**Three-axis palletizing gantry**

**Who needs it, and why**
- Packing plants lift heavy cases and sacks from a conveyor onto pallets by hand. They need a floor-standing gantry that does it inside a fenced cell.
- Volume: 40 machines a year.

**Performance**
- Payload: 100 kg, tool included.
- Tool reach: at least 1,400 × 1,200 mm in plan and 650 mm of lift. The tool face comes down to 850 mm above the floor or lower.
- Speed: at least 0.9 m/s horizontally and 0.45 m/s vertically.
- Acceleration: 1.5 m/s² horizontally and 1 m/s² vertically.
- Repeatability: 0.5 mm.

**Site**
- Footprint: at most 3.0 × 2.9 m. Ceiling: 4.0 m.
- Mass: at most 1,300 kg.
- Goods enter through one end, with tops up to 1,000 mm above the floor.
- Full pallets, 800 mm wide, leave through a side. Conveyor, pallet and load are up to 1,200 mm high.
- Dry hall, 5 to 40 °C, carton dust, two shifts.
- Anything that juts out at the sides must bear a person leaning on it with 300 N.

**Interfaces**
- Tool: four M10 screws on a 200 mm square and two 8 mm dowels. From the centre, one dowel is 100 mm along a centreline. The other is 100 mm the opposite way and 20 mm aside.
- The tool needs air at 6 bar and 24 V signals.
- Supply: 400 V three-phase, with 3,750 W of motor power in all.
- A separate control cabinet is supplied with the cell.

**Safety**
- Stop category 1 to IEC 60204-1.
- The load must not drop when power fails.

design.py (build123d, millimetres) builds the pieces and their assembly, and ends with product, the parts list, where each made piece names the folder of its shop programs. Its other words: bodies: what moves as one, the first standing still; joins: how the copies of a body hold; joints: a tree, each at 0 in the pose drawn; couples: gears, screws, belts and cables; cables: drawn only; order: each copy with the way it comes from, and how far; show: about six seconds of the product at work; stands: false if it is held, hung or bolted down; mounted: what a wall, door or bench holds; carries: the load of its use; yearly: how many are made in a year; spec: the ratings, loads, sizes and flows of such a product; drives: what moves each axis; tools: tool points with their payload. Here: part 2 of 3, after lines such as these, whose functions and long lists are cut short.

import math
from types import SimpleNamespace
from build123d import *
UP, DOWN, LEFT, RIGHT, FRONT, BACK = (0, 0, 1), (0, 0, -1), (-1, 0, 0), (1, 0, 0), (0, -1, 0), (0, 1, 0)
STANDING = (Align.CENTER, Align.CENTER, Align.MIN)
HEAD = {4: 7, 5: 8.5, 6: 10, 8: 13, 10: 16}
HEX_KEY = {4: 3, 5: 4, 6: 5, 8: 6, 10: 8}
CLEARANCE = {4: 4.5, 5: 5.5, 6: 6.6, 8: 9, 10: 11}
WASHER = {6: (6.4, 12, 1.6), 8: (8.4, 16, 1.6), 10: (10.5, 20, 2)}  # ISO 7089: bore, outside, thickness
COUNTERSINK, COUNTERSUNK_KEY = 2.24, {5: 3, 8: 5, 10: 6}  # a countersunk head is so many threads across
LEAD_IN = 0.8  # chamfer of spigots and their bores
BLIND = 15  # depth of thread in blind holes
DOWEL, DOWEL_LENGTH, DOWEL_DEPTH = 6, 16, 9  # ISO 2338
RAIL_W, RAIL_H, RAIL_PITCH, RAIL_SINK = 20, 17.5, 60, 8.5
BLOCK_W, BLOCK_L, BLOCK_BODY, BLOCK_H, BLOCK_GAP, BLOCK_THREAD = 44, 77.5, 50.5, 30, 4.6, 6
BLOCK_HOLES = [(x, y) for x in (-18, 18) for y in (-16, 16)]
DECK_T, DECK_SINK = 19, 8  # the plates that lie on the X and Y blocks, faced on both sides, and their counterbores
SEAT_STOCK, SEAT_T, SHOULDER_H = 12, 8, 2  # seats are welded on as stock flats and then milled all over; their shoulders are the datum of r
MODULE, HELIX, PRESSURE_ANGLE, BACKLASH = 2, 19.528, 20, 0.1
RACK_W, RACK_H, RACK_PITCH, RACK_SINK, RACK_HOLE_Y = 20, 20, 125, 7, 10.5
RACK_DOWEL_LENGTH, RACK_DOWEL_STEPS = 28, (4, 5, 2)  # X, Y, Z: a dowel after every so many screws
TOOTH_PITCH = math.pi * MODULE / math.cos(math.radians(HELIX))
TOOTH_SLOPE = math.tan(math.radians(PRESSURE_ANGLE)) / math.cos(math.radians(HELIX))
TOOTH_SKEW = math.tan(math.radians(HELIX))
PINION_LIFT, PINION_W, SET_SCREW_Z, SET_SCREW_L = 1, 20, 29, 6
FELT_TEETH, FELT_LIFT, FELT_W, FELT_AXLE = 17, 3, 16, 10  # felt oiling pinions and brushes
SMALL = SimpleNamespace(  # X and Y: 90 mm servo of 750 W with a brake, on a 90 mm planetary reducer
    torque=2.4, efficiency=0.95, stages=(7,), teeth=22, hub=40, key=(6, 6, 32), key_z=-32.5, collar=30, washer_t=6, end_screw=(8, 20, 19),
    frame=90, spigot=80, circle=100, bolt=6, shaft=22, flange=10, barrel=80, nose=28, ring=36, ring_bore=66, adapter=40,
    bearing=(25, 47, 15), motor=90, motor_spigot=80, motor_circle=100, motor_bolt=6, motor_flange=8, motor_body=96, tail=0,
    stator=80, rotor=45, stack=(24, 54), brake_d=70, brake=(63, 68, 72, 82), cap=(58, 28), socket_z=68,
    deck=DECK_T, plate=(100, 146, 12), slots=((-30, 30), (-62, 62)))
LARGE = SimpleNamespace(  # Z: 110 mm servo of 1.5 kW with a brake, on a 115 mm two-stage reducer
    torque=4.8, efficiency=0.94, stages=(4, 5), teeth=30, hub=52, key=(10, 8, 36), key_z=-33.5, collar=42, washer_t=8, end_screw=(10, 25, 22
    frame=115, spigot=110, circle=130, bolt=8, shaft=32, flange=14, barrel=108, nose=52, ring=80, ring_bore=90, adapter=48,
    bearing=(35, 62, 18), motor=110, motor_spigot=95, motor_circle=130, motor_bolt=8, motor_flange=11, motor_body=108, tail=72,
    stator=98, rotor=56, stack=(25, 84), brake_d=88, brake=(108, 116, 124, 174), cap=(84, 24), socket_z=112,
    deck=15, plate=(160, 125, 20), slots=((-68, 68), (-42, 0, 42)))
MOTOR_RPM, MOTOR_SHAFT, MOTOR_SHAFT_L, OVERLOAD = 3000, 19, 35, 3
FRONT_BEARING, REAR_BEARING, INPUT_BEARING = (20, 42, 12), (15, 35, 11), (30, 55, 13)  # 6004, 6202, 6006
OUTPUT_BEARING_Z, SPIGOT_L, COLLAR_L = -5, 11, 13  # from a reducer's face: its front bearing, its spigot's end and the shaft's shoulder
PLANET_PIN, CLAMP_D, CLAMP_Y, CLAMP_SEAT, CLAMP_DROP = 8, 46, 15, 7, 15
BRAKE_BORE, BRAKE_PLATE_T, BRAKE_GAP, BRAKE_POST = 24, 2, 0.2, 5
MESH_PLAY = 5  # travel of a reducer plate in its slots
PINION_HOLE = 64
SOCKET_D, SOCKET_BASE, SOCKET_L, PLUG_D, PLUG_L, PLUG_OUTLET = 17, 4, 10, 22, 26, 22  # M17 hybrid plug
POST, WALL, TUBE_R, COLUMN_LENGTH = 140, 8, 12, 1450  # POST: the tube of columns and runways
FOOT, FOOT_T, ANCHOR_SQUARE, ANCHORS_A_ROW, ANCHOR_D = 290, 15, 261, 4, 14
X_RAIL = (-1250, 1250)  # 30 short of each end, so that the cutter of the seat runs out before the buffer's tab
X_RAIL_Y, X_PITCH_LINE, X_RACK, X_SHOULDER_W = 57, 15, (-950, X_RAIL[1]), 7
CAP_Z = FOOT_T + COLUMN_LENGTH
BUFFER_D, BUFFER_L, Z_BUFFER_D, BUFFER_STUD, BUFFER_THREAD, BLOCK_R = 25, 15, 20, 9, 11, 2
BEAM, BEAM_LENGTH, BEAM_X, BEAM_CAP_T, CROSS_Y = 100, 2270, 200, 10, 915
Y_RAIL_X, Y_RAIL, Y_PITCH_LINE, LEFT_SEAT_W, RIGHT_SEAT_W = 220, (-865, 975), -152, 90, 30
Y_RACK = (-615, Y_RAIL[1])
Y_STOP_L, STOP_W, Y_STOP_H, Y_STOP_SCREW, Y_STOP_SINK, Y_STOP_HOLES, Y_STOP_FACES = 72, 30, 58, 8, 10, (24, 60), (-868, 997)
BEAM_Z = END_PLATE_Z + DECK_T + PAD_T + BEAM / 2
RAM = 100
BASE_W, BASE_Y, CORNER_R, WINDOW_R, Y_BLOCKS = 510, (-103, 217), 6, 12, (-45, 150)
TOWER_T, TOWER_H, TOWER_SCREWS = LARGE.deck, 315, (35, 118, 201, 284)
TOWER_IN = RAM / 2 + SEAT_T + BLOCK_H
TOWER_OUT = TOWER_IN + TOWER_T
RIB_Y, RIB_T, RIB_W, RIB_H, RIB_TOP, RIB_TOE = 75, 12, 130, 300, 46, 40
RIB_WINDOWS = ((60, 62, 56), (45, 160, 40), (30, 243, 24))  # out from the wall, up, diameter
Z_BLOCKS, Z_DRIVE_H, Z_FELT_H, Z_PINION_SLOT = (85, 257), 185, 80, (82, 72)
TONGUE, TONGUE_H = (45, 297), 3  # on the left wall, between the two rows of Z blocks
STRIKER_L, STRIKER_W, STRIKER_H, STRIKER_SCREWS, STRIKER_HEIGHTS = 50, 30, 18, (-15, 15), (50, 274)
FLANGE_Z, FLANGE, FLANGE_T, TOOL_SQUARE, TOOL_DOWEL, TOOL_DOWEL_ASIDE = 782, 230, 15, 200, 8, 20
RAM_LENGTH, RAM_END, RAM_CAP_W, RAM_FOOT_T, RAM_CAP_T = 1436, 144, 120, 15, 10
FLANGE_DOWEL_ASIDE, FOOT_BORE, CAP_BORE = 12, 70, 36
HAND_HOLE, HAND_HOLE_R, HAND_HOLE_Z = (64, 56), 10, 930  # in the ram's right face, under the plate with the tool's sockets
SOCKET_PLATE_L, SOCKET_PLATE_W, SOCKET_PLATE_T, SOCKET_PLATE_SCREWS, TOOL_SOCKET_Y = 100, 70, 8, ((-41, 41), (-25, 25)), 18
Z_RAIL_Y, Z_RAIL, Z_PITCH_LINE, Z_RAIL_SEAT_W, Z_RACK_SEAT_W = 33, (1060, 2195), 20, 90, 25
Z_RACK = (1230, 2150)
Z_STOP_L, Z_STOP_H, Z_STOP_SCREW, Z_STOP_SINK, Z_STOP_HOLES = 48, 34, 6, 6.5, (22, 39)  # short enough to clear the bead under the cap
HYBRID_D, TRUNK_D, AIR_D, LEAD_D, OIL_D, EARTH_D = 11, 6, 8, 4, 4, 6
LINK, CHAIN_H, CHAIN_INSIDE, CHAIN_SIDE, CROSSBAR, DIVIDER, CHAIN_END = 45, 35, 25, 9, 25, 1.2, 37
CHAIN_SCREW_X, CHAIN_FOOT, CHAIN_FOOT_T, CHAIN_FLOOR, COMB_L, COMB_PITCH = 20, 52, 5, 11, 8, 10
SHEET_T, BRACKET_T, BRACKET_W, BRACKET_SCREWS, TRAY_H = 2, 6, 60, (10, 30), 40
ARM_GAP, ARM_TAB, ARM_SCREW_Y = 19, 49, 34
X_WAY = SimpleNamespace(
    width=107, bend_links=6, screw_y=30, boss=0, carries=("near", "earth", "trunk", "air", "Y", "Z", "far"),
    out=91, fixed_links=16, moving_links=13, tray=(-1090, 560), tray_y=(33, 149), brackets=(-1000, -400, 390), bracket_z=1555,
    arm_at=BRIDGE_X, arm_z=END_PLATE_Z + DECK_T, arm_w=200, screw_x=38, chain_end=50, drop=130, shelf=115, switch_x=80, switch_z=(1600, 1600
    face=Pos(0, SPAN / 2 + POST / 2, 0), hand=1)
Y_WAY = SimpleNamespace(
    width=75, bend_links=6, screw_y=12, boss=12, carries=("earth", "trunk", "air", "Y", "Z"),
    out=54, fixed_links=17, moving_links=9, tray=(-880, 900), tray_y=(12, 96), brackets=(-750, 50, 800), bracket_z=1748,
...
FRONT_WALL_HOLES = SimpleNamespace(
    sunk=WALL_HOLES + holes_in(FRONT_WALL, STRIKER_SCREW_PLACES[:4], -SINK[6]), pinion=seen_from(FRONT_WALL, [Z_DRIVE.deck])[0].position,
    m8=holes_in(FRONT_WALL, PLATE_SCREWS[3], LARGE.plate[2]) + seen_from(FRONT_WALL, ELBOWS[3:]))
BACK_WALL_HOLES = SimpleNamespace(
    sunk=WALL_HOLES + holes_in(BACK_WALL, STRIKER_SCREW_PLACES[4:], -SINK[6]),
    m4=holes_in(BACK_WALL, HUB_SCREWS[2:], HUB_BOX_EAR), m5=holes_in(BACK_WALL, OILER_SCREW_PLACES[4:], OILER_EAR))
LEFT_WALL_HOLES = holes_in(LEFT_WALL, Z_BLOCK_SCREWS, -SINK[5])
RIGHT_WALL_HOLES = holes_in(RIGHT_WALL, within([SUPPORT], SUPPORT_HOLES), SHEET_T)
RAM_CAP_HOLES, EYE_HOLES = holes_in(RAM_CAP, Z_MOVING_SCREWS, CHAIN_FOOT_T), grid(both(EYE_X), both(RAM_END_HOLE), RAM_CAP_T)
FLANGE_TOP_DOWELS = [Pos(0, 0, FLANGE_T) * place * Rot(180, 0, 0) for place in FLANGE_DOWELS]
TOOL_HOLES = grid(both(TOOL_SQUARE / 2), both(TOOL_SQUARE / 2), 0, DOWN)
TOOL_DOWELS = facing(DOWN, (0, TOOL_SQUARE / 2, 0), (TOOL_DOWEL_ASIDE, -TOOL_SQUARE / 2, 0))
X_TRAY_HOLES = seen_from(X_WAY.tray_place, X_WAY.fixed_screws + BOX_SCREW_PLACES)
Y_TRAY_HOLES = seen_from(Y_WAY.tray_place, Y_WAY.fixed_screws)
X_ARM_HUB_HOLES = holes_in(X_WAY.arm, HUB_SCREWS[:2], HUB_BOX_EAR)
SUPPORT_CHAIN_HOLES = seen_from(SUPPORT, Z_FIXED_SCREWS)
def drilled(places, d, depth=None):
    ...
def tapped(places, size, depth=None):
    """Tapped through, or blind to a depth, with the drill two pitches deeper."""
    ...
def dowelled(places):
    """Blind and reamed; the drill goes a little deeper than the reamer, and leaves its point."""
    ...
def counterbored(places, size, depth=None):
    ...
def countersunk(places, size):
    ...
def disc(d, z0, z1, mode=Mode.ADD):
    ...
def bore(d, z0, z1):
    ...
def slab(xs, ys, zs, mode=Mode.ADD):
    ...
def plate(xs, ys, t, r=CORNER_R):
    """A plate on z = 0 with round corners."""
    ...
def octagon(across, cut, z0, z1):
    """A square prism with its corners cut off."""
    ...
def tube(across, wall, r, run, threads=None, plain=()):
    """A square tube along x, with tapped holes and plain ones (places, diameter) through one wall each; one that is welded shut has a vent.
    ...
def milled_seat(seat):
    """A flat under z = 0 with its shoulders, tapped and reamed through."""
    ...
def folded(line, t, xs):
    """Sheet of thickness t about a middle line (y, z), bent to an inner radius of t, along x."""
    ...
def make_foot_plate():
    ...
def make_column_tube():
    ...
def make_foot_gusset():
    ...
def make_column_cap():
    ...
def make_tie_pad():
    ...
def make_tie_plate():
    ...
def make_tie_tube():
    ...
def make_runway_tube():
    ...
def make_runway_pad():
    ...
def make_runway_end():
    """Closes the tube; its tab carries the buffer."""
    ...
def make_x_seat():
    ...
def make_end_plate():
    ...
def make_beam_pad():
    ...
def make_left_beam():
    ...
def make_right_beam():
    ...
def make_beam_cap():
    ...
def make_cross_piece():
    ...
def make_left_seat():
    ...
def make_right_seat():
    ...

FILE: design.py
def make_stop_seat():
    with BuildPart() as part:
        slab((0, Y_STOP_L), both(STOP_W / 2), (-SEAT_T, 0))
        tapped(grid(Y_STOP_HOLES, [0]), Y_STOP_SCREW)
    return part.part


def stop_block(run, height, screw, sink, holes, buffer_hole):
    """The buffer screws into the end at x = 0."""
    with BuildPart() as part:
        plate((0, run), both(STOP_W / 2), height, BLOCK_R)
        counterbored(grid(holes, [0], height), screw, sink)
        tapped(buffer_hole, 6, BUFFER_THREAD)
    return part.part


def make_y_stop():
    return stop_block(Y_STOP_L, Y_STOP_H, Y_STOP_SCREW, Y_STOP_SINK, Y_STOP_HOLES, Y_BUFFER_HOLE)


def reducer_plate(size):
    """Seats the reducer's spigot; it slides in its slots to set the mesh."""
    w, d, t = size.plate
    with BuildPart() as part:
        plate(both(w / 2), both(d / 2), t)
        Hole(size.spigot / 2)
        chamfer(part.edges().filter_by(GeomType.CIRCLE).group_by(Axis.Z)[-1].sort_by(SortBy.RADIUS)[-1], LEAD_IN)
        counterbored(corners(size.circle, 0, DOWN), size.bolt)
        with BuildSketch(), Locations(*grid(*size.slots)):
            SlotCenterToCenter(MESH_PLAY, CLEARANCE[size.bolt], rotation=90)
        extrude(amount=t, mode=Mode.SUBTRACT)
    return part.part


def make_reducer_plate():
    return reducer_plate(SMALL)


def end_washer(size):
    """Its screw draws the pinion's hub against the shoulder of the shaft, so that the helix can move it neither way."""
    with BuildPart() as part:
        disc(size.collar, 0, size.washer_t)
        countersunk(grid([0], [0], size.washer_t), size.end_screw[0])
    return part.part


def make_end_washer():
    return end_washer(SMALL)


# ================================================================ carriage
def make_carriage_base():
    with BuildPart() as part:
        plate(both(BASE_W / 2), BASE_Y, DECK_T)
        with BuildSketch():
            RectangleRounded(2 * TOWER_IN, 2 * TOWER_IN, WINDOW_R)
        extrude(amount=DECK_T, mode=Mode.SUBTRACT)
        drilled(BASE_HOLES.pinion, PINION_HOLE)
        counterbored(BASE_HOLES.blocks, 5, DECK_SINK)
        counterbored(BASE_HOLES.tower, 6)
        tapped(BASE_HOLES.m5, 5)
        tapped(BASE_HOLES.m6, 6)
        tapped(BASE_HOLES.m8, 8)
        dowelled(BASE_HOLES.dowels)
    return part.part


def side_wall():
    slab(both(TOWER_IN), (0, TOWER_H), (0, TOWER_T))
    counterbored(RIB_HOLES, 6)
    tapped(SIDE_EDGE_HOLES + SIDE_FOOT_HOLES, 6, BLIND)
    dowelled(SIDE_DOWEL_HOLES)


def make_left_wall():
    """The datum flanks of the ram's four guide blocks bear on its tongue."""
    with BuildPart() as part:
        side_wall()
        with BuildSketch(), Locations((0, middle(TONGUE))):
            SlotOverall(length(TONGUE), TONGUE_W, rotation=90)
        extrude(amount=-TONGUE_H)
        counterbored(LEFT_WALL_HOLES, 5)
    return part.part


def make_right_wall():
    with BuildPart() as part:
        side_wall()
        tapped(RIGHT_WALL_HOLES, 5)
    return part.part


def end_wall(sunk_holes):
    slab(both(TOWER_OUT), (0, TOWER_H), (0, TOWER_T))
    counterbored(sunk_holes, 6)
    tapped(END_FOOT_HOLES, 6, BLIND)


def make_front_wall():
    with BuildPart() as part:
        end_wall(FRONT_WALL_HOLES.sunk)
        with BuildSketch(), Locations((FRONT_WALL_HOLES.pinion.X, FRONT_WALL_HOLES.pinion.Y)):
            SlotOverall(*Z_PINION_SLOT)
        extrude(amount=TOWER_T, mode=Mode.SUBTRACT)
        tapped(FRONT_WALL_HOLES.m8, 8)
    return part.part


def make_back_wall():
    with BuildPart() as part:
        end_wall(BACK_WALL_HOLES.sunk)
        tapped(BACK_WALL_HOLES.m4, 4)
        tapped(BACK_WALL_HOLES.m5, 5)
        tapped(Z_SWITCH_HOLES, SWITCH_D)
    return part.part


def gusset(windows):
    with BuildPart() as part:
        with BuildSketch() as outline:
            Polygon((0, 0), (RIB_W, 0), (RIB_W, RIB_TOE), (RIB_TOP, RIB_H), (0, RIB_H), align=None)
            fillet(outline.vertices().filter_by(lambda v: v.X > 0 and v.Y > 0), 2 * CORNER_R)
            for x, y, d in windows:
                with Locations((x, y)):
                    Circle(d / 2, mode=Mode.SUBTRACT)
        extrude(amount=RIB_T)
        tapped(RIB_FOOT_HOLES + RIB_EDGE_HOLES, 6, BLIND)
    return part.part


def make_tower_gusset():
    return gusset(RIB_WINDOWS)


def make_plain_gusset():
    return gusset([])


def make_striker():
    with BuildPart() as part:
        plate(both(STRIKER_L / 2), both(STRIKER_H / 2), STRIKER_W, BLOCK_R)
        tapped(STRIKER_HOLES, 6, BLIND)
    return part.part


def make_z_reducer_plate():
    return reducer_plate(LARGE)


def make_z_end_washer():
    return end_washer(LARGE)


# ================================================================ ram
def make_ram_tube():
    with BuildPart() as part:
        add(tube(RAM, WALL, TUBE_R, RAM_LENGTH, RAM_HOLES, [(RAM_DOWELS, DOWEL)]))
        with BuildSketch(Plane.XY.offset(-RAM / 2)), Locations((HAND_HOLE_X, 0)):
            RectangleRounded(*HAND_HOLE, HAND_HOLE_R)
        extrude(amount=WALL, mode=Mode.SUBTRACT)
    return part.part


def make_ram_cap():
    """The threads in its corners take the eyes that the ram is lifted by."""
    with BuildPart() as part:
        plate(both(RAM_CAP_W / 2), both(RAM_END / 2), RAM_CAP_T)
        drilled(grid([Z_CHAIN_X], [0]), CAP_BORE)
        tapped(RAM_CAP_HOLES, 5)
        tapped(EYE_HOLES, 6)
    return part.part


def make_ram_foot():
    with BuildPart() as part:
        plate(both(RAM_END / 2), both(RAM_END / 2), RAM_FOOT_T)
        Hole(FOOT_BORE / 2)
        drilled(FLANGE_HOLES, CLEARANCE[8])
        dowelled(FLANGE_DOWELS)
    return part.part


def make_tool_flange():
    """Tool face: flat, with four M10 on a 200 square and two 8 H7 dowel holes; one is set aside, so that a tool goes on one way only."""
    with BuildPart() as part:
        plate(both(FLANGE / 2), both(FLANGE / 2), FLANGE_T)
        tapped(FLANGE_HOLES, 8)
        dowelled(FLANGE_TOP_DOWELS)
        tapped(TOOL_HOLES, 10)
        drilled(TOOL_DOWELS, TOOL_DOWEL)
    return part.part


def make_socket_plate():
    """Covers the hand hole; lead, hose and earth wire are fitted to its back before it goes on."""
    with BuildPart() as part:
        plate(both(SOCKET_PLATE_L / 2), both(SOCKET_PLATE_W / 2), SOCKET_PLATE_T)
        drilled(SOCKET_PLATE_HOLES, CLEARANCE[5])
        tapped(TOOL_SOCKET_HOLES, 16)
        tapped([PLATE_LUG_HOLE], 6)
    return part.part


def make_z_rail_seat():
    return milled_seat(Z_RAIL_SEAT)


def make_z_rack_seat():
    return milled_seat(Z_RACK_SEAT)


def make_z_stop():
    return stop_block(Z_STOP_L, Z_STOP_H, Z_STOP_SCREW, Z_STOP_SINK, Z_STOP_HOLES, Z_BUFFER_HOLE)


# ================================================================ sheet metal of the chains; each line is the middle of the sheet
def tray_line(way):
    y, z = length(way.tray_y) / 2 - SHEET_T / 2, SHEET_T / 2
    return [(-y, TRAY_H), (-y, z), (y, z), (y, TRAY_H)]


def bracket_line(way):
    return [(BRACKET_T / 2, way.bracket_h), (BRACKET_T / 2, BRACKET_T / 2), (way.tray_y[1], BRACKET_T / 2)]


def arm_line(way):
    half = BRACKET_T / 2
    return [(-ARM_TAB, half), (half, half), (half, half - way.drop), (way.shelf, half - way.drop)]


def support_line():
    y, low, high = SUPPORT_W / 2 + SHEET_T / 2, SHEET_T / 2, SUPPORT_D + SHEET_T / 2
    return [(-SUPPORT_W / 2 - SUPPORT_LIP, low), (-y, low), (-y, high), (y, high), (y, low), (SUPPORT_W / 2 + SUPPORT_LIP, low)]


def tray(way, holes):
    with BuildPart() as part:
        folded(tray_line(way), SHEET_T, both(length(way.tray) / 2))
        drilled(holes, CLEARANCE[5])
    return part.part


def make_x_tray():
    return tray(X_WAY, X_TRAY_HOLES)


def make_y_tray():
    return tray(Y_WAY, Y_TRAY_HOLES)


def tray_bracket(way):
    with BuildPart() as part:
        folded(bracket_line(way), BRACKET_T, both(BRACKET_W / 2))
        drilled(way.bracket_holes, CLEARANCE[6])
    return part.part


def make_x_tray_bracket():
    return tray_bracket(X_WAY)


def make_y_tray_bracket():
    return tray_bracket(Y_WAY)


def chain_arm(way):
    """Tows the chain and carries the two overtravel switches."""
    folded(arm_line(way), BRACKET_T, both(way.arm_w / 2))
    drilled(way.arm_holes, CLEARANCE[6], BRACKET_T + 1)
    drilled(seen_from(way.arm, way.moving_screws), CLEARANCE[5], BRACKET_T + 1)
    tapped(way.switch_holes, SWITCH_D)


def make_x_chain_arm():
    with BuildPart() as part:
        chain_arm(X_WAY)
        tapped(X_ARM_HUB_HOLES, 4)
    return part.part


def make_y_chain_arm():
    with BuildPart() as part:
        chain_arm(Y_WAY)
    return part.part


def make_chain_support():
    with BuildPart() as part:
        folded(support_line(), SHEET_T, (0, length(SUPPORT_Z)))
        slab((SUPPORT_LIP_L, length(SUPPORT_Z)), both(SUPPORT_W), (0, SUPPORT_CUT), Mode.SUBTRACT)
        drilled(SUPPORT_HOLES + SUPPORT_CHAIN_HOLES, CLEARANCE[5], SHEET_T + 1)
    return part.part


def make_flag():
    with BuildPart() as part:
        slab(both(FLAG_L / 2), both(FLAG_W / 2), (0, FLAG_T))
        countersunk(grid(FLAG_HOLES, [0], FLAG_T), 5)
    return part.part


# ================================================================ bought: fasteners
def hex_socket(across, top, depth):
    with BuildSketch(Plane.XY.offset(top)) as socket:
        RegularPolygon(across / 2, 6, major_radius=False)
    extrude(socket.sketch, -depth, mode=Mode.SUBTRACT)


def make_screw(size, run):
    with BuildPart() as part:
        disc(size, -run, 0)
        disc(HEAD[size], 0, size)
        hex_socket(HEX_KEY[size], size, 0.55 * size)
    return part.part


def make_countersunk_screw(size, run):
    head = (COUNTERSINK - 1) * size / 2
    with BuildPart() as part:
        disc(size, -run, -head)
        with Locations((0, 0, -head)):
            Cone(size / 2, COUNTERSINK * size / 2, head, align=STANDING)
        hex_socket(COUNTERSUNK_KEY[size], 0, 0.4 * size)
    return part.part


def make_washer(size):
    inner, outer, t = WASHER[size]
    with BuildPart() as part:
        disc(outer, 0, t)
        Hole(inner / 2)
    return part.part


def make_set_screw():
    with BuildPart() as part:
        disc(6, -SET_SCREW_L, 0)
        hex_socket(3, 0, 3)
    return part.part


def make_dowel(run):
    with BuildPart() as part:
        disc(DOWEL, 0, run)
        chamfer(part.edges().filter_by(GeomType.CIRCLE), 0.6)
    return part.part


def make_switch_nut():
    with BuildPart() as part:
        with BuildSketch():
            RegularPolygon(9, 6, major_radius=False)
            Circle(SWITCH_D / 2, mode=Mode.SUBTRACT)
        extrude(amount=6)
    return part.part


def make_buffer(d):
    """Polyurethane on an M6 stud."""
    with BuildPart() as part:
        disc(d, 0, BUFFER_L)
        fillet(part.edges().sort_by(Axis.Z)[-1], 4)
        disc(6, -BUFFER_STUD, 0)
    return part.part


# ================================================================ bought: guides, racks and pinions
def rail_section(play):
    half = [(RAIL_W / 2 + play, 0), (RAIL_W / 2 + play, 6), (RAIL_W / 2 - 2.5 + play, 8.5), (RAIL_W / 2 - 2.5 + play, 11),
            (RAIL_W / 2 + play, 13.5), (RAIL_W / 2 + play, RAIL_H - 2 + play), (RAIL_W / 2 - 2 + play, RAIL_H + play)]
    with BuildSketch(Plane.YZ) as section:
        Polygon(*half, *[(-y, z) for y, z in reversed(half)], align=None)
    return section.sketch


def make_rail(run):
    with BuildPart() as part:
        extrude(rail_section(0), run / 2, both=True)
        with Locations(*row(run, RAIL_PITCH, RAIL_H)):
            CounterBoreHole(3, 4.75, RAIL_SINK, RAIL_H)
    return part.part


def make_guide_block():
    """Body, return caps and wipers; the balls are left out"""
    with BuildPart() as part:
        slab(both(BLOCK_BODY / 2), both(BLOCK_W / 2), (BLOCK_GAP, BLOCK_H))
        slab(both(BLOCK_L / 2 - 3), both(BLOCK_W / 2 - 0.5), (BLOCK_GAP, BLOCK_H - 1))
        slab(both(BLOCK_L / 2), both(BLOCK_W / 2 - 1.5), (BLOCK_GAP, BLOCK_H - 2))
        with Locations(*facing(RIGHT, (BLOCK_L / 2, 0, BLOCK_H - 6))):  # grease nipple
            Cylinder(3, 8, align=STANDING)
        extrude(rail_section(0.03), BLOCK_L, both=True, mode=Mode.SUBTRACT)
        drilled(facing(UP, *[(x, y, BLOCK_H) for x, y in BLOCK_HOLES]), 5, BLOCK_THREAD)
    return part.part


def make_rack(run, dowel_step):
    reach = int(run / 2 / TOOTH_PITCH) + 3
    tip, root = TOOTH_PITCH / 4 + MODULE * TOOTH_SLOPE, TOOTH_PITCH / 4 - 1.25 * MODULE * TOOTH_SLOPE
    teeth = [(k * TOOTH_PITCH + x, y) for k in range(-reach, reach + 1) for x, y in ((-tip, -MODULE), (-root, 1.25 * MODULE), (root, 1.25 * MODULE), (tip, -MODULE))]
    with BuildPart() as part:
        with BuildSketch():
            Polygon(*teeth, (teeth[-1][0], RACK_W - MODULE), (teeth[0][0], RACK_W - MODULE), align=None)
        extrude(amount=RACK_H * math.hypot(1, TOOTH_SKEW), dir=(-TOOTH_SKEW, 0, 1))
        slab(both(run / 2), both(2 * RACK_W), both(2 * RACK_H), Mode.INTERSECT)
        with Locations(*row(run, RACK_PITCH, RACK_H, RACK_HOLE_Y)):
            CounterBoreHole(CLEARANCE[5] / 2, 4.75, RACK_SINK, RACK_H)
        drilled(dowel_row(run, dowel_step), DOWEL)
    return part.part

def helical_teeth(teeth, lift, width):
    """An involute wheel; at its lower face a tooth points along x."""
    r = pitch_radius(teeth)
    base, root, tip = r / math.hypot(1, TOOTH_SLOPE), r - 1.25 * MODULE, r + MODULE

    def flank(radius, tooth, side):
        roll = math.acos(min(base / radius, 1))
        half = (TOOTH_PITCH / 2 - BACKLASH) / (2 * r) + TOOTH_SLOPE - math.atan(TOOTH_SLOPE) - math.tan(roll) + roll
        angle = 2 * math.pi * tooth / teeth + side * half
        return radius * math.cos(angle), radius * math.sin(angle)

    start = max(base, root + 0.3)
    with BuildSketch(Plane.XY.offset(lift)) as section:
        with BuildLine():
            for k in range(teeth):
                ThreePointArc(flank(start, k, -1), flank(r, k, -1), flank(tip, k, -1))
                Line(flank(tip, k, -1), flank(tip, k, 1))
                ThreePointArc(flank(tip, k, 1), flank(r, k, 1), flank(start, k, 1))
                Polyline(flank(start, k, 1), flank(root, k, 1), flank(root, k + 1, -1), flank(start, k + 1, -1))
        make_face()
    add(Solid.extrude_linear_with_rotation(section.sketch.face(), (0, 0, lift), (0, 0, width), math.degrees(width * TOOTH_SKEW / r)))


def make_pinion(size):
    """Its hub reaches the shoulder of the shaft, and its face is recessed for the end washer."""
    top, (key_w, key_h, _) = face_height(size) - COLLAR_L, size.key
    with BuildPart() as part:
        helical_teeth(size.teeth, PINION_LIFT, PINION_W)
        disc(size.hub, PINION_LIFT + PINION_W, top)
        bore(size.shaft, 0, top)
        bore(size.collar + 1, 0, recess_height(size))
        slab((0, size.shaft / 2 + 0.4 * key_h + 0.3), both(key_w / 2), (0, top), Mode.SUBTRACT)  # keyway, DIN 6885
        drilled(facing(RIGHT, (size.hub / 2, 0, SET_SCREW_Z)), 6, size.hub / 2 - size.shaft / 2)
    return part.part


def key_shape(size, x, z, mode):
    key_w, key_h, key_l = size.key
    with BuildSketch(Plane.YZ.offset(x - 0.6 * key_h)) as outline, Locations((0, z)):
        SlotOverall(key_l, key_w, rotation=90)
    extrude(outline.sketch, key_h, mode=mode)


def make_key(size):
    with BuildPart() as part:
        key_shape(size, 0, 0, Mode.ADD)
    return part.part


def make_felt_pinion():
    with BuildPart() as part:
        helical_teeth(FELT_TEETH, FELT_LIFT, FELT_W)
        bore(FELT_AXLE + 0.1, 0, BLOCK_H)
    return part.part


def make_felt_axle():
    """Hollow: oil comes down it and out into the felt."""
    with BuildPart() as part:
        disc(16, 0.5, FELT_LIFT - 0.1)
        disc(FELT_AXLE, 0.5, BLOCK_H)
        disc(16, FELT_LIFT + FELT_W + 0.1, BLOCK_H)
        disc(8, BLOCK_H, BLOCK_H + 8)
        bore(3, FELT_LIFT + 4, BLOCK_H + 8)
        drilled(facing(RIGHT, (0, 0, FELT_LIFT + FELT_W / 2)), 2, FELT_AXLE)
    return part.part


def make_oil_brush():
    """A round brush on a hollow stem; its bristles are drawn as far as the tips of the teeth"""
    with BuildPart() as part:
        add(make_felt_axle())
        disc(2 * (pitch_radius(FELT_TEETH) - MODULE - 0.1), FELT_LIFT, FELT_LIFT + FELT_W)
        bore(3, FELT_LIFT + 4, BLOCK_H)
    return part.part


def make_oil_elbow():
    with BuildPart() as part:
        disc(8, -6, 0)
        disc(12, 0, ELBOW_H + 5)
        with Locations(*facing(RIGHT, (0, 0, ELBOW_H))):
            Cylinder(4.5, ELBOW_OUTLET, align=STANDING)
        bore(3, -6, ELBOW_H)
    return part.part


# ================================================================ bought: planetary reducers (output face on z = 0); their teeth are left out
def make_bearing(inner, outer, width):
    step = (outer - inner) / 3.5
    with BuildPart() as part:
        disc(outer, 0, width)
        bore(outer - step, 0, 1)
        bore(outer - step, width - 1, width)
        disc(inner + step, 0, width)
        bore(inner, 0, width)
    return part.part


def output_bearings(size):
    """Heights of the two taper roller bearings (32005 or 32007), back to back behind the lip seal."""
    return OUTPUT_BEARING_Z, size.nose - size.bearing[2] - 1


def stage(size, k):
    """Stage k from the output: its carrier's foot, its gears' foot and top, the sun's and a planet's pitch diameter."""
    depth = size.ring / len(size.stages)
    foot, sun = size.nose + k * depth + 1, size.ring_bore / (size.stages[k] - 1)
    return SimpleNamespace(foot=foot, low=foot + 9, high=foot + depth - 6, sun=sun, planet=(size.ring_bore - sun) / 2)


def planet_places(size, k):
    s = stage(size, k)
    return [Rot(0, 0, a) * Pos((s.sun + s.planet) / 2, 0, s.low) for a in (0, 120, 240)]


def make_reducer_nose(size):
    low, high = output_bearings(size)
    with BuildPart() as part:
        disc(size.spigot, -SPIGOT_L, 0)
        chamfer(part.edges().sort_by(Axis.Z)[0], LEAD_IN)
        octagon(size.frame, 5, 0, size.flange)
        disc(size.barrel, size.flange, size.nose)
        bore(size.bearing[1] - 6, -SPIGOT_L, size.nose)
        bore(size.bearing[1], -SPIGOT_L, low + size.bearing[2])
        bore(size.bearing[1], high, size.nose)
        drilled(corners(size.circle, 0), size.bolt, size.flange)
    return part.part


def make_reducer_ring(size):
    with BuildPart() as part:
        disc(size.barrel, size.nose, size.nose + size.ring)
        chamfer(part.edges().filter_by(GeomType.CIRCLE), 1)
        Hole(size.ring_bore / 2)
    return part.part


def make_reducer_adapter(size):
    """Its motor face is on z = 0; the hole in its side leads to the clamp screw."""
    with BuildPart() as part:
        disc(size.barrel, -size.adapter, 0)
        octagon(size.frame, 5, 6 - size.adapter, 0)
        Hole(INPUT_BEARING[1] / 2)
        bore(size.motor_spigot, -4, 0)
        drilled(corners(size.motor_circle, 0), size.motor_bolt, BLIND + 2)
        drilled(facing(RIGHT, (size.frame / 2, CLAMP_Y, -CLAMP_DROP)), 11, size.frame / 2 - CLAMP_SEAT)
    return part.part


def make_lip_seal(size):
    back = OUTPUT_BEARING_Z - 1
    with BuildPart() as part:
        disc(size.bearing[1], -SPIGOT_L, back)
        bore(size.bearing[1] - 6, back - 2, back)
        disc(size.collar + 4, -SPIGOT_L, back)
        Hole(size.collar / 2)
    return part.part


def carrier(size, k):
    s = stage(size, k)
    disc(size.ring_bore - 4, s.foot, s.low - 0.5)
    with Locations(*planet_places(size, k)):
        with Locations((0, 0, -1)):
            Cylinder(PLANET_PIN / 2, s.high - s.low + 1, align=STANDING)


def make_output_shaft(size):
    thread, _, depth = size.end_screw
    with BuildPart() as part:
        disc(size.shaft, -shaft_reach(size), 0)
        chamfer(part.edges().sort_by(Axis.Z)[0], 1)
        drilled(grid([0], [0], -shaft_reach(size), DOWN), thread, depth)
        disc(size.collar, -COLLAR_L, OUTPUT_BEARING_Z)
        disc(size.bearing[0], OUTPUT_BEARING_Z, size.nose)
        disc(size.collar, size.nose - 1, size.nose + 2)
        carrier(size, 0)
        key_shape(size, size.shaft / 2, size.key_z, Mode.SUBTRACT)
    return part.part


def make_middle_carrier(size):
    """The input stage's carrier, with the output stage's sun."""
    with BuildPart() as part:
        disc(stage(size, 0).sun - 0.4, stage(size, 0).low, stage(size, 1).foot + 1)
        carrier(size, 1)
    return part.part


def make_planet(size, k):
    s = stage(size, k)
    with BuildPart() as part:
        disc(s.planet - 0.4, 0, s.high - s.low)
        Hole(PLANET_PIN / 2)
    return part.part


def make_sun_hub(size):
    """The input sun with the slit hub that clamps the motor's shaft; the motor face is on z = 0."""
    s = stage(size, len(size.stages) - 1)
    with BuildPart() as part:
        disc(s.sun - 0.4, s.low - size.nose - size.ring - size.adapter, -size.adapter)
        disc(INPUT_BEARING[0], -size.adapter - 2, -CLAMP_DROP)
        disc(CLAMP_D, -CLAMP_DROP - 7, -CLAMP_DROP + 7)
        bore(MOTOR_SHAFT, -MOTOR_SHAFT_L - 1, 0)
        slab(both(0.75), (0, CLAMP_D), (-CLAMP_DROP - 10, 0), Mode.SUBTRACT)
        with Locations(*facing(RIGHT, (0, CLAMP_Y, -CLAMP_DROP))):
            Hole(2.5)
            bore(CLEARANCE[5], 0, CLAMP_D)
            bore(9.5, CLAMP_SEAT, CLAMP_D)
    return part.part


# ================================================================ bought: servo motors (flange face on z = 0)
def motor_bearings(size):
    """Heights of the front and the rear bearing."""
    return 2, size.motor_body - REAR_BEARING[2] - 2


def make_motor_case(size):
    front, rear = motor_bearings(size)
    end, notch = size.motor_body + size.tail, size.motor_circle / 8 ** 0.5 - HEAD[size.motor_bolt] / 2 - 1.5
    with BuildPart() as part:
        disc(size.motor_spigot, -3, 0)
        octagon(size.motor, 4, 0, size.motor_body)
        for a in (0, 90, 180, 270):  # the corners are hollowed for the flange screws
            with Locations(Rot(0, 0, a)):
                with Locations((notch + size.motor / 4, notch + size.motor / 4, size.motor_flange)):
                    Box(size.motor / 2, size.motor / 2, size.motor_body, align=STANDING, mode=Mode.SUBTRACT)
        disc(size.stator + 6, 0, size.motor_body)
        if size.tail:
            octagon(size.motor - 6, 26, size.motor_body, end)
            bore(size.brake_d, size.brake[0], size.brake[3])
        slab((size.motor / 2 - 4, size.motor / 2 + SOCKET_BASE), both(13), (size.socket_z - 13, size.socket_z + 13))
        with Locations(*facing(RIGHT, (size.motor / 2 + SOCKET_BASE, 0, size.socket_z))):
            Cylinder(SOCKET_D / 2, SOCKET_L, align=STANDING)
        bore(size.stator, front + FRONT_BEARING[2] + 1, rear - 1)
        bore(FRONT_BEARING[1], front, rear - 1)
        bore(REAR_BEARING[1], front, rear + REAR_BEARING[2])
        bore(FRONT_BEARING[0] + 1, -3, end)
        drilled(corners(size.motor_circle, 0), size.motor_bolt + 0.5, size.motor_flange + 1)
    return part.part


def make_stator(size):
    low, high = size.stack
    depth = (size.stator - size.rotor) / 2 - 6
    with BuildPart() as part:
        disc(size.stator, low, high)
        Hole(size.rotor / 2 + 0.5)
        with PolarLocations(size.rotor / 2 + 2 + depth / 2, 12), Locations((0, 0, (low + high) / 2)):  # twelve tooth coils
            Box(depth, size.rotor / 4, high - low + 16)
    return part.part


def make_rotor(size):
    low, high = size.stack
    end = size.motor_body + size.tail
    with BuildPart() as part:
        disc(MOTOR_SHAFT, -MOTOR_SHAFT_L, 0)
        chamfer(part.edges().sort_by(Axis.Z)[0], 1)
        disc(FRONT_BEARING[0], -3, high + 8)
        disc(REAR_BEARING[0], 0, end + 4)
        with BuildSketch(Plane.XY.offset(low)):  # ten poles
            RegularPolygon(size.rotor / 2, 10)
        extrude(amount=high - low)
        disc(size.brake_d - 16, size.brake[0] + BRAKE_PLATE_T + BRAKE_GAP / 2, size.brake[1] + BRAKE_GAP / 2)  # brake disc
        disc(30, end + 4, end + 6)  # code disc
    return part.part


def brake_posts(size, play, mode):
    with PolarLocations(size.brake_d / 2 - 3, 3):
        disc(BRAKE_POST + play, size.brake[0], size.brake[2], mode)


def make_brake(size):
    """The magnet body, with the coil's groove open toward the armature, and the friction plate on three posts."""
    floor, _, magnet, end = size.brake
    with BuildPart() as part:
        disc(size.brake_d, magnet, end)
        add(make_brake_coil(size), mode=Mode.SUBTRACT)
        brake_posts(size, 0, Mode.ADD)
        disc(size.brake_d, floor, floor + BRAKE_PLATE_T)
        bore(BRAKE_BORE, floor, end)
    return part.part


def make_brake_armature(size):
    """Drawn lifted by the 24 V coil; without current, springs press it on the disc."""
    with BuildPart() as part:
        disc(size.brake_d - 4, size.brake[1] + BRAKE_GAP, size.brake[2])
        brake_posts(size, BRAKE_GAP, Mode.SUBTRACT)
        Hole(BRAKE_BORE / 2)
    return part.part


def make_brake_coil(size):
    _, _, magnet, end = size.brake
    with BuildPart() as part:
        disc(size.brake_d - 14, magnet, middle((magnet, end)))
        Hole(size.brake_d / 4)
    return part.part


def make_encoder(size):
    """The absolute encoder's board, on three posts."""
    end = size.motor_body + size.tail
    with BuildPart() as part:
        disc(46, end + 8, end + 9.6)
        with PolarLocations(19, 3):
            disc(5, end, end + 8)
        slab(both(6), both(6), (end + 9.6, end + 11.5))
        slab((11, 17), both(8), (end + 9.6, end + 15))
    return part.part


def make_encoder_cap(size):
    end, (d, h) = size.motor_body + size.tail, size.cap
    with BuildPart() as part:
        disc(d, end, end + h)
        fillet(part.edges().sort_by(Axis.Z)[-1], 4)
        bore(d - 5, end, end + h - 4)
    return part.part


def make_motor_plug():
    with BuildPart() as part:
        disc(PLUG_D, 0, PLUG_L)
        fillet(part.edges().sort_by(Axis.Z)[-1], 4)
        with Locations(*facing(RIGHT, (0, 0, PLUG_L - 8))):
            Cylinder(6.5, PLUG_OUTLET, align=STANDING)
        bore(SOCKET_D, 0, SOCKET_L + 1)
    return part.part


# ================================================================ bought: chains, switches and boxes
# A chain lies in the x-z plane with its bend about the origin and both runs toward +x; the lower run (side -1) is the fixed one.
def chain_link(way):
    """Two side plates and two crossbars with the dividers between them; from the pivot at the origin along x."""
    inside = both(way.width / 2 - CHAIN_SIDE)
    with BuildPart() as part:
        slab((0, LINK - 2), both(way.width / 2), both(CHAIN_H / 2))
        slab((0, LINK), inside, both(CHAIN_INSIDE / 2), Mode.SUBTRACT)
        for x in (0, (LINK + CROSSBAR) / 2):
            slab((x, x + (LINK - CROSSBAR) / 2), inside, both(CHAIN_H), Mode.SUBTRACT)
        with Locations(*[(LINK / 2, way.hand * y, 0) for y in way.dividers]):
            Box(CROSSBAR, DIVIDER, CHAIN_INSIDE)
    return part.part


def chain_links(way, pivots):
    link = chain_link(way)
    with BuildPart() as knuckle, Locations(*[Pos(0, y, 0) * Rot(90, 0, 0) for y in both(way.width / 2 - CHAIN_SIDE / 2)]):
        Cylinder(CHAIN_H / 2 - 1, CHAIN_SIDE - 3)
    places = [Pos(x0, 0, z0) * Rot(0, -math.degrees(math.atan2(z1 - z0, x1 - x0)), 0) for (x0, z0), (x1, z1) in zip(pivots, pivots[1:])]
    return copies(link, places) + copies(knuckle.part, [Pos(x, 0, z) for x, z in pivots[1:]])


def chain_end(way, links, side, foot=False):
    """The end bracket. Its thick floor ends in a comb that the cables are tied to; it is tapped, or has a foot square to the run."""
    x, z, floor, width = links * LINK, side * way.r, -side if foot else side, way.width
    with BuildPart() as part:
        slab((x, x + CHAIN_END), both(width / 2), (z - CHAIN_H / 2, z + CHAIN_H / 2))
        slab((x, x + CHAIN_END), both(width / 2 - CHAIN_SIDE), sorted((z - floor * CHAIN_INSIDE / 2, z + floor * (CHAIN_H / 2 - CHAIN_FLOOR))), Mode.SUBTRACT)
        with Locations((x + CHAIN_END - COMB_L / 2, 0, z + floor * CHAIN_H / 2)), GridLocations(0, COMB_PITCH, 1, (width - 2 * CHAIN_SIDE) // COMB_PITCH):
            Box(COMB_L, 3, CHAIN_H, mode=Mode.SUBTRACT)
        if foot:
            slab((x + CHAIN_END - CHAIN_FOOT_T, x + CHAIN_END), both(width / 2), (z + CHAIN_H / 2, z + CHAIN_H / 2 + CHAIN_FOOT))
            drilled(CHAIN_FOOT_HOLES, CLEARANCE[5], CHAIN_FOOT_T + 1)
        else:
            if way.boss and side > 0:
                slab((x, x + CHAIN_END - COMB_L), both(width / 2 - CHAIN_SIDE), (z + CHAIN_H / 2, z + CHAIN_H / 2 + way.boss))
            drilled(chain_end_holes(way, links, side), 5, CHAIN_H / 2)
    return part.part


def make_chain_run(way, side, first, last):
    pieces = chain_links(way, [(k * LINK, side * way.r) for k in range(first, last + 1)]) + [chain_end(way, last, side)]
    with BuildPart() as part:
        add(pieces)
    return part.part


def make_chain_loop(way, side, tail, links, foot=False):
    """The bend, with links and an end bracket on this side, and a tail on the other."""
    z = side * way.r
    bend = [(-way.r * math.sin(a), -z * math.cos(a)) for a in (math.pi * k / way.bend_links for k in range(1, way.bend_links))]
    pivots = [*[(k * LINK, -z) for k in range(tail, -1, -1)], *bend, *[(k * LINK, z) for k in range(links + 1)]]
    pieces = chain_links(way, pivots) + [chain_end(way, links, side, foot)]
    with BuildPart() as part:
        add(pieces)
        slab((tail * LINK, (tail + 1) * LINK), both(way.width), sorted((-2 * z, 0)), Mode.SUBTRACT)
    return part.part


def make_switch():
    """The sensing face is on z = 0."""
    with BuildPart() as part:
        disc(SWITCH_D, 0, SWITCH_L)
        disc(7, SWITCH_L, SWITCH_L + 5)
    return part.part


def make_connector_box():
    """Six cables and the hose leave by the clamp frame in one end; the cabinet's plug latches onto the other. Its terminals are left out"""
    with BuildPart() as part:
        plate(both(BOX_L / 2), both(BOX_W / 2), BOX_H)
        slab(both(BOX_L / 2 - 4), both(BOX_W / 2 - 4), (9, BOX_H - 4), Mode.SUBTRACT)
        slab((-BOX_L / 2 - 8, -BOX_L / 2), both(BOX_W / 2 - 6), (4, 31))
        slab((BOX_L / 2, BOX_L / 2 + 20), both(28), (12, BOX_H - 12))
        slab((BOX_L / 2 + 4, BOX_L / 2 + 20), both(24), (16, BOX_H - 16), Mode.SUBTRACT)
        slab((-BOX_L / 2 - 4, -BOX_L / 2 + 4), both(4), (14, 21), Mode.SUBTRACT)
        drilled(grid(BOX_SCREWS, [0], 0, DOWN), 5, 8)
        with Locations(BOX_LUG_HOLE):  # the boss of its earth terminal
            disc(14, -12, 0)
        drilled([BOX_LUG_HOLE], 6, 10)
    return part.part


def make_sensor_hub():
    """Six M12 ports; their plugs are drawn as part of it"""
    with BuildPart() as part:
        plate(both(HUB_BOX_L / 2), both(HUB_BOX_W / 2), HUB_BOX_EAR, 4)
        plate(both(HUB_BOX_L / 2 - 13), both(HUB_BOX_W / 2), HUB_BOX_H, 4)
        with Locations(*grid(PORTS, [0], HUB_BOX_H)):
            Cylinder(7, PORT_H, align=STANDING)
        drilled(grid(HUB_BOX_SCREWS, [0]), CLEARANCE[4])
    return part.part


def make_lubricator():
    """An oil cartridge with a battery-driven metering pump; the outlets are at its +x end."""
    with BuildPart() as part:
        plate(both(OILER_SCREWS[1] + 8), both(15), OILER_EAR, 4)
        with Locations(*facing(RIGHT, (0, 0, OILER_D / 2 + 1))):
            Cylinder(OILER_D / 2, OILER_L)
        with Locations(*facing(RIGHT, *[(OILER_L / 2, y, OILER_D / 2 + 1) for y in both(12)])):
            Cylinder(4.5, 8, align=STANDING)
        drilled(grid(OILER_SCREWS, [0]), CLEARANCE[5])
    return part.part


def make_tool_socket():
    """A bulkhead socket with an M16 x 1.5 thread."""
    with BuildPart() as part:
        with BuildSketch():
            RegularPolygon(9.5, 6, major_radius=False)
        extrude(amount=5)
        disc(16, -SOCKET_PLATE_T, 0)
        disc(12, -SOCKET_PLATE_T - 12, 14)
        bore(8, 6, 14)
    return part.part


def make_air_coupling():
    """It shuts when the tool is off; its valve is left out"""
    with BuildPart() as part:
        add(make_tool_socket())
        Hole(AIR_BORE / 2)
    return part.part


def make_earth_lug():
    """A crimped ring terminal on its toothed washer; the barrel points along x."""
    with BuildPart() as part:
        disc(12, 0, LUG_T)
        slab((0, LUG_L), both(2), (0, LUG_T))
        with Locations(*facing(LEFT, (LUG_L, 0, LUG_H))):
            Cylinder(LUG_BARREL / 2, 10, align=STANDING)
        Hole(WASHER[6][0] / 2)
    return part.part


def make_cable_holder(height, bundle=HYBRID_D):
    """A stand-off with a tie round one cable or a flat bundle, which runs along x beside the screw."""
    extra = bundle - HYBRID_D
    y = HOLDER_REACH + extra / 2
    with BuildPart() as part:
        plate(both(HOLDER_W / 2), (-HOLDER_W / 2, y + HOLDER_W / 2), HOLDER_T, BLOCK_R)
        slab(both(HOLDER_W / 2 - BLOCK_R), (y - 5, y + 5), (0, height))
        for across, run, mode in ((HYBRID_D + 2.4, 5, Mode.ADD), (HYBRID_D, HOLDER_W, Mode.SUBTRACT)):
            with BuildSketch(Plane.YZ) as tie, Locations((y, height)):
                SlotOverall(extra + across, across) if extra else Circle(across / 2)
            extrude(tie.sketch, run / 2, both=True, mode=mode)
        Hole(CLEARANCE[5] / 2)
    return part.part


def make_grommet():
    """Its flange lies on z = 0, and its lip behind the wall."""
    with BuildPart() as part:
        disc(GROMMET_D + 3 * GROMMET_RIM, 0, GROMMET_RIM)
        disc(GROMMET_D, -WALL, 0)
        disc(GROMMET_D + GROMMET_RIM, -WALL - GROMMET_RIM, -WALL)
        chamfer(part.edges().sort_by(Axis.Z)[0], 1.5)
        Hole(GROMMET_BORE / 2)
    return part.part


def copies(piece, places):
    return [place * piece for place in places]


def of_drives(drives, place, *offsets):
    """One of the places of these drives, and optionally several places from each."""
    return within([getattr(d, place) for d in drives], offsets or [Location()])


def raised(*heights):
    return [Pos(0, 0, z) for z in heights]


if __name__ == "__main__":
    block, dowel, rack_dowel = make_guide_block(), make_dowel(DOWEL_LENGTH), make_dowel(RACK_DOWEL_LENGTH)
    assembly = Compound(children=[
        *copies(make_foot_plate(), COLUMNS),  # Foot plate
        *copies(make_column_tube(), within(COLUMNS, [Pos(0, 0, FOOT_T + COLUMN_LENGTH / 2) * Rot(0, -90, 0)])),  # Column tube
        *copies(make_foot_gusset(), FOOT_GUSSETS),  # Foot gusset
        *copies(make_column_cap(), sunk(COLUMNS, -CAP_Z)),  # Column cap
        *copies(make_tie_pad(), TIE_PADS),  # Tie pad
        *copies(make_tie_plate(), TIE_PLATES),  # Tie plate
        *copies(make_tie_tube(), TIES),  # Tie tube
        *copies(make_screw(10, 20), TIE_SCREWS),  # Tie screw
        *copies(make_runway_tube(), RUNWAYS),  # Runway tube
        *copies(make_runway_pad(), RUNWAY_PADS),  # Runway pad
        *copies(make_runway_end(), RUNWAY_ENDS),  # Runway end
        *copies(make_washer(10), CAP_SCREWS),  # Cap washer
        *copies(make_screw(10, 25), sunk(CAP_SCREWS, -WASHER[10][2])),  # Cap screw
        *copies(make_x_seat(), X_SEATS),  # X seat
        *copies(make_rail(length(X_RAIL)), X_RAILS),  # X rail
        *copies(make_screw(5, 16), X_RAIL_SCREWS),  # X rail screw
        *copies(make_rack(length(X_RACK), RACK_DOWEL_STEPS[0]), X_RACKS),  # X rack
        *copies(make_screw(5, 20), X_RACK_SCREWS),  # X rack screw
        *copies(rack_dowel, sunk(X_RACK_DOWELS, RACK_DOWEL_LENGTH - RACK_H)),  # X rack dowel
        *copies(make_buffer(BUFFER_D), within(RUNWAY_ENDS, X_BUFFER_HOLE)),  # X buffer
        *copies(block, X_BLOCKS),  # X block
        *copies(make_end_plate(), END_PLATES),  # End plate
        *copies(make_screw(5, 16), X_BLOCK_SCREWS),  # X block screw
        *copies(make_beam_pad(), BEAM_PADS),  # Beam pad
        *copies(make_screw(8, 25), PAD_SCREWS),  # Pad screw
        BEAMS[0] * make_left_beam(),  # Left beam-1
        BEAMS[1] * make_right_beam(),  # Right beam-1
        *copies(make_beam_cap(), BEAM_CAPS),  # Beam cap
        *copies(make_cross_piece(), CROSS_PIECES),  # Cross piece
        LEFT_SEAT.place * make_left_seat(),  # Left seat-1
        RIGHT_SEAT.place * make_right_seat(),  # Right seat-1
        *copies(make_stop_seat(), Y_STOPS),  # Stop seat
        *copies(make_rail(length(Y_RAIL)), Y_RAILS),  # Y rail
        *copies(make_screw(5, 16), Y_RAIL_SCREWS),  # Y rail screw
        *copies(make_rack(length(Y_RACK), RACK_DOWEL_STEPS[1]), Y_RACKS),  # Y rack
        *copies(make_screw(5, 20), Y_RACK_SCREWS),  # Y rack screw
        *copies(rack_dowel, sunk(Y_RACK_DOWELS, RACK_DOWEL_LENGTH - RACK_H)),  # Y rack dowel
        *copies(make_y_stop(), Y_STOPS),  # Y stop
        *copies(make_screw(Y_STOP_SCREW, 60), Y_STOP_SCREWS),  # Y stop screw
        *copies(make_buffer(BUFFER_D), within(Y_STOPS, Y_BUFFER_HOLE)),  # Y buffer
        *copies(block, Y_GUIDE_BLOCKS),  # Y block
        BASE * make_carriage_base(),  # Carriage base-1
        *copies(make_screw(5, 16), Y_BLOCK_SCREWS),  # Y block screw
        LEFT_WALL * make_left_wall(),  # Left wall-1
        RIGHT_WALL * make_right_wall(),  # Right wall-1
        FRONT_WALL * make_front_wall(),  # Front wall-1
        BACK_WALL * make_back_wall(),  # Back wall-1
        *copies(make_tower_gusset(), [RIBS[0], *RIBS[2:]]),  # Tower gusset
        RIBS[1] * make_plain_gusset(),  # Plain gusset-1
        *copies(make_screw(6, 20), WALL_SCREWS),  # Wall screw
        *copies(make_screw(6, 20), RIB_SCREWS),  # Gusset screw
        *copies(make_screw(6, 25), BASE_SCREWS),  # Base screw
        *copies(dowel, sunk(TOWER_DOWEL_PLACES, DOWEL_LENGTH / 2)),  # Tower dowel
        *copies(make_striker(), STRIKERS),  # Striker
        *copies(make_screw(6, 20), STRIKER_SCREW_PLACES),  # Striker screw
        *copies(block, Z_GUIDE_BLOCKS),  # Z block
        *copies(make_screw(5, 14), Z_BLOCK_SCREWS),  # Z block screw
        RAM_TUBE * make_ram_tube(),  # Ram tube-1
        RAM_CAP * make_ram_cap(),  # Ram cap-1
        RAM_FOOT * make_ram_foot(),  # Ram foot-1
        TOOL_FLANGE * make_tool_flange(),  # Tool flange-1
        *copies(make_screw(8, 25), FLANGE_SCREWS),  # Flange screw
        *copies(dowel, sunk(within([RAM_FOOT], FLANGE_DOWELS), DOWEL_LENGTH / 2)),  # Flange dowel
        SOCKET_PLATE * make_socket_plate(),  # Socket plate-1
        *copies(make_screw(5, 16), SOCKET_PLATE_SCREW_PLACES),  # Socket plate screw
        TOOL_SOCKETS[0] * make_tool_socket(),  # Signal socket-1
        TOOL_SOCKETS[1] * make_air_coupling(),  # Air coupling-1
        Z_RAIL_SEAT.place * make_z_rail_seat(),  # Z rail seat-1
        Z_RACK_SEAT.place * make_z_rack_seat(),  # Z rack seat-1
        *copies(make_rail(length(Z_RAIL)), Z_RAILS),  # Z rail
        *copies(make_screw(5, 16), Z_RAIL_SCREWS),  # Z rail screw
        *copies(make_rack(length(Z_RACK), RACK_DOWEL_STEPS[2]), Z_RACKS),  # Z rack
        *copies(make_screw(5, 20), Z_RACK_SCREWS),  # Z rack screw
        *copies(rack_dowel, sunk(Z_RACK_DOWELS, RACK_DOWEL_LENGTH - RACK_H)),  # Z rack dowel
        *copies(make_z_stop(), Z_STOPS),  # Z stop
        *copies(make_screw(Z_STOP_SCREW, 35), Z_STOP_SCREWS),  # Z stop screw
        *copies(make_buffer(Z_BUFFER_D), within(Z_STOPS, Z_BUFFER_HOLE)),  # Z buffer
        *copies(make_reducer_plate(), of_drives(SMALL_DRIVES, "deck")),  # Reducer plate

        *copies(make_washer(6), sum(PLATE_SCREWS[:3], [])),  # Plate washer
        *copies(make_screw(6, 25), sunk(sum(PLATE_SCREWS[:3], []), -WASHER[6][2])),  # Plate screw
        *copies(make_screw(6, 14), sum(REDUCER_SCREWS[:3], [])),  # Reducer screw
        *copies(make_reducer_nose(SMALL), of_drives(SMALL_DRIVES, "reducer")),  # Reducer nose
        *copies(make_reducer_ring(SMALL), of_drives(DRIVES[:2], "reducer")),  # X ring gear
        DRIVES[2].reducer * make_reducer_ring(SMALL),  # Y ring gear-1
        *copies(make_reducer_adapter(SMALL), of_drives(SMALL_DRIVES, "motor")),  # Reducer adapter
        *copies(make_lip_seal(SMALL), of_drives(SMALL_DRIVES, "reducer")),  # Lip seal
        *copies(make_bearing(*SMALL.bearing), of_drives(SMALL_DRIVES, "reducer", *raised(*output_bearings(SMALL)))),  # Output bearing
        *copies(make_bearing(*INPUT_BEARING), of_drives(SMALL_DRIVES, "motor", *raised(-SMALL.adapter))),  # Input bearing
        *copies(make_output_shaft(SMALL), of_drives(SMALL_DRIVES, "output")),  # Output shaft
        *copies(make_planet(SMALL, 0), of_drives(SMALL_DRIVES, "output", *planet_places(SMALL, 0))),  # Planet
        *copies(make_sun_hub(SMALL), of_drives(SMALL_DRIVES, "motor")),  # Sun hub
        *copies(make_key(SMALL), KEYS[:3]),  # Key
        *copies(make_pinion(SMALL), of_drives(SMALL_DRIVES, "pinion")),  # Pinion
        *copies(make_end_washer(), of_drives(SMALL_DRIVES, "washer")),  # End washer
        *copies(make_countersunk_screw(*SMALL.end_screw[:2]), END_SCREWS[:3]),  # End screw
        *copies(make_motor_case(SMALL), MOTORS[:3]),  # Motor case
        *copies(make_stator(SMALL), MOTORS[:3]),  # Stator
        *copies(make_rotor(SMALL), MOTORS[:3]),  # Rotor
        *copies(make_bearing(*FRONT_BEARING), within(MOTORS[:3], raised(motor_bearings(SMALL)[0]))),  # Front bearing
        *copies(make_bearing(*REAR_BEARING), within(MOTORS[:3], raised(motor_bearings(SMALL)[1]))),  # Rear bearing
        *copies(make_brake(SMALL), MOTORS[:3]),  # Brake
        *copies(make_brake_coil(SMALL), MOTORS[:3]),  # Brake coil
        *copies(make_brake_armature(SMALL), MOTORS[:3]),  # Brake armature
        *copies(make_encoder(SMALL), MOTORS[:3]),  # Encoder
        *copies(make_encoder_cap(SMALL), MOTORS[:3]),  # Encoder cap
        *copies(make_screw(6, 20), sum(MOTOR_SCREWS[:3], [])),  # Motor screw
        Z_DRIVE.deck * make_z_reducer_plate(),  # Z reducer plate-1
        *copies(make_washer(8), PLATE_SCREWS[3]),  # Z plate washer
        *copies(make_screw(8, 35), sunk(PLATE_SCREWS[3], -WASHER[8][2])),  # Z plate screw
        *copies(make_screw(8, 25), REDUCER_SCREWS[3]),  # Z reducer screw
        Z_DRIVE.reducer * make_reducer_nose(LARGE),  # Z reducer nose-1
        Z_DRIVE.reducer * make_reducer_ring(LARGE),  # Z ring gear-1
        Z_DRIVE.motor * make_reducer_adapter(LARGE),  # Z reducer adapter-1
        Z_DRIVE.reducer * make_lip_seal(LARGE),  # Z lip seal-1
        *copies(make_bearing(*LARGE.bearing), within([Z_DRIVE.reducer], raised(*output_bearings(LARGE)))),  # Z output bearing
        Z_DRIVE.motor * Pos(0, 0, -LARGE.adapter) * make_bearing(*INPUT_BEARING),  # Z input bearing-1
        Z_DRIVE.output * make_output_shaft(LARGE),  # Z output shaft-1
        *copies(make_planet(LARGE, 0), within([Z_DRIVE.output], planet_places(LARGE, 0))),  # Z planet
        Z_DRIVE.reducer * make_middle_carrier(LARGE),  # Z middle carrier-1
        *copies(make_planet(LARGE, 1), within([Z_DRIVE.reducer], planet_places(LARGE, 1))),  # Z input planet
        Z_DRIVE.motor * make_sun_hub(LARGE),  # Z sun hub-1
        KEYS[3] * make_key(LARGE),  # Z key-1
        Z_DRIVE.pinion * make_pinion(LARGE),  # Z pinion-1
        Z_DRIVE.washer * make_z_end_washer(),  # Z end washer-1
        END_SCREWS[3] * make_countersunk_screw(*LARGE.end_screw[:2]),  # Z end screw-1
        MOTORS[3] * make_motor_case(LARGE),  # Z motor case-1
        MOTORS[3] * make_stator(LARGE),  # Z stator-1
        MOTORS[3] * make_rotor(LARGE),  # Z rotor-1
        MOTORS[3] * Pos(0, 0, motor_bearings(LARGE)[0]) * make_bearing(*FRONT_BEARING),  # Z front bearing-1
        MOTORS[3] * Pos(0, 0, motor_bearings(LARGE)[1]) * make_bearing(*REAR_BEARING),  # Z rear bearing-1
        MOTORS[3] * make_brake(LARGE),  # Z brake-1
        MOTORS[3] * make_brake_coil(LARGE),  # Z brake coil-1
        MOTORS[3] * make_brake_armature(LARGE),  # Z brake armature-1
        MOTORS[3] * make_encoder(LARGE),  # Z encoder-1
        MOTORS[3] * make_encoder_cap(LARGE),  # Z encoder cap-1
        *copies(make_screw(8, 25), MOTOR_SCREWS[3]),  # Z motor screw
        *copies(make_screw(5, 16), CLAMP_SCREWS),  # Clamp screw
        *copies(make_set_screw(), SET_SCREWS),  # Set screw
        *copies(make_motor_plug(), PLUGS),  # Motor plug
        *copies(make_felt_pinion(), FELTS[:2]),  # Felt pinion
        *copies(make_felt_axle(), FELTS[:2]),  # Felt axle
        *copies(make_oil_brush(), FELTS[2:]),  # Oil brush
        *copies(make_oil_elbow(), ELBOWS),  # Oil elbow
        *copies(make_lubricator(), OILERS),  # Lubricator
        *copies(make_screw(5, 10), OILER_SCREW_PLACES),  # Lubricator screw
        X_WAY.tray_place * make_x_tray(),  # X tray-1
        Y_WAY.tray_place * make_y_tray(),  # Y tray-1
        *copies(make_x_tray_bracket(), X_WAY.bracket_places),  # X tray bracket
        *copies(make_y_tray_bracket(), Y_WAY.bracket_places),  # Y tray bracket
        *copies(make_screw(6, 14), sum(BRACKET_SCREW_PLACES, [])),  # Bracket screw
        X_WAY.arm * make_x_chain_arm(),  # X chain arm-1
        Y_WAY.arm * make_y_chain_arm(),  # Y chain arm-1
        *copies(make_screw(6, 16), sum(ARM_SCREWS, [])),  # Arm screw
        SUPPORT * make_chain_support(),  # Chain support-1
        *copies(make_screw(5, 12), within([SUPPORT], SUPPORT_HOLES)),  # Support screw
        X_WAY.chain * make_chain_run(X_WAY, -1, 0, X_WAY.fixed_links),  # X chain run-1
        X_WAY.chain * make_chain_loop(X_WAY, 1, 0, X_WAY.moving_links),  # X chain loop-1
        Y_WAY.chain * make_chain_run(Y_WAY, 1, 0, Y_WAY.moving_links),  # Y chain run-1
        Y_WAY.chain * make_chain_loop(Y_WAY, -1, 0, Y_WAY.fixed_links),  # Y chain loop-1
        Z_CHAIN * make_chain_run(Z_WAY, -1, Z_FALLING_LINKS, Z_FIXED_END),  # Z chain run-1
        Z_CHAIN * make_chain_loop(Z_WAY, 1, Z_FALLING_LINKS, Z_RISING_LINKS, foot=True),  # Z chain loop-1
        *copies(make_screw(5, 12), X_WAY.fixed_screws + Y_WAY.fixed_screws + Z_FIXED_SCREWS),  # Run screw
        *copies(make_screw(5, 16), X_WAY.moving_screws + Y_WAY.moving_screws),  # Loop screw
        *copies(make_screw(5, 12), Z_MOVING_SCREWS),  # Z loop screw
        *copies(make_flag(), FLAGS),  # Flag
        *copies(make_countersunk_screw(5, 16), FLAG_SCREWS),  # Flag screw
        *copies(make_switch(), SWITCHES),  # Limit switch
        *copies(make_switch_nut(), SWITCH_NUTS),  # Switch nut
        BOX * make_connector_box(),  # Connector box-1
        *copies(make_screw(5, 8), BOX_SCREW_PLACES),  # Box screw
        *copies(make_sensor_hub(), HUB_BOXES),  # Sensor hub
        *copies(make_screw(4, 12), HUB_SCREWS),  # Hub screw
        *copies(make_earth_lug(), LUGS),  # Earth lug
        *copies(make_screw(6, 10), LUG_SCREWS),  # Earth screw
        BUNDLE_HOLDER * make_cable_holder(HOLDER_H, BUNDLE_W),  # Bundle holder-1
        *copies(make_cable_holder(HOLDER_H), [NEAR_HOLDER, Y_HOLDER]),  # Cable holder
        Z_HOLDER * make_cable_holder(TALL_HOLDER_H),  # Tall cable holder-1
        *copies(make_screw(5, 12), HOLDER_SCREWS),  # Holder screw
        *copies(make_grommet(), GROMMETS),  # Grommet
    ])


# ================================================================ cables and hoses
GAP_X, FAN_Y, DESCENT_Y = BEAM_FACE_X + HOLDER_H, 1010, 962  # the bundle passes between the right beam and the far reducer, fans out and drops to the Y tray
SWING_X, BEAM_FLOOR_Z = BEAM_FACE_X + 40, BEAM_Z - BEAM / 2 + WALL + HYBRID_D / 2  # the near cable swings out to enter the beam squarely, and lies on its floor
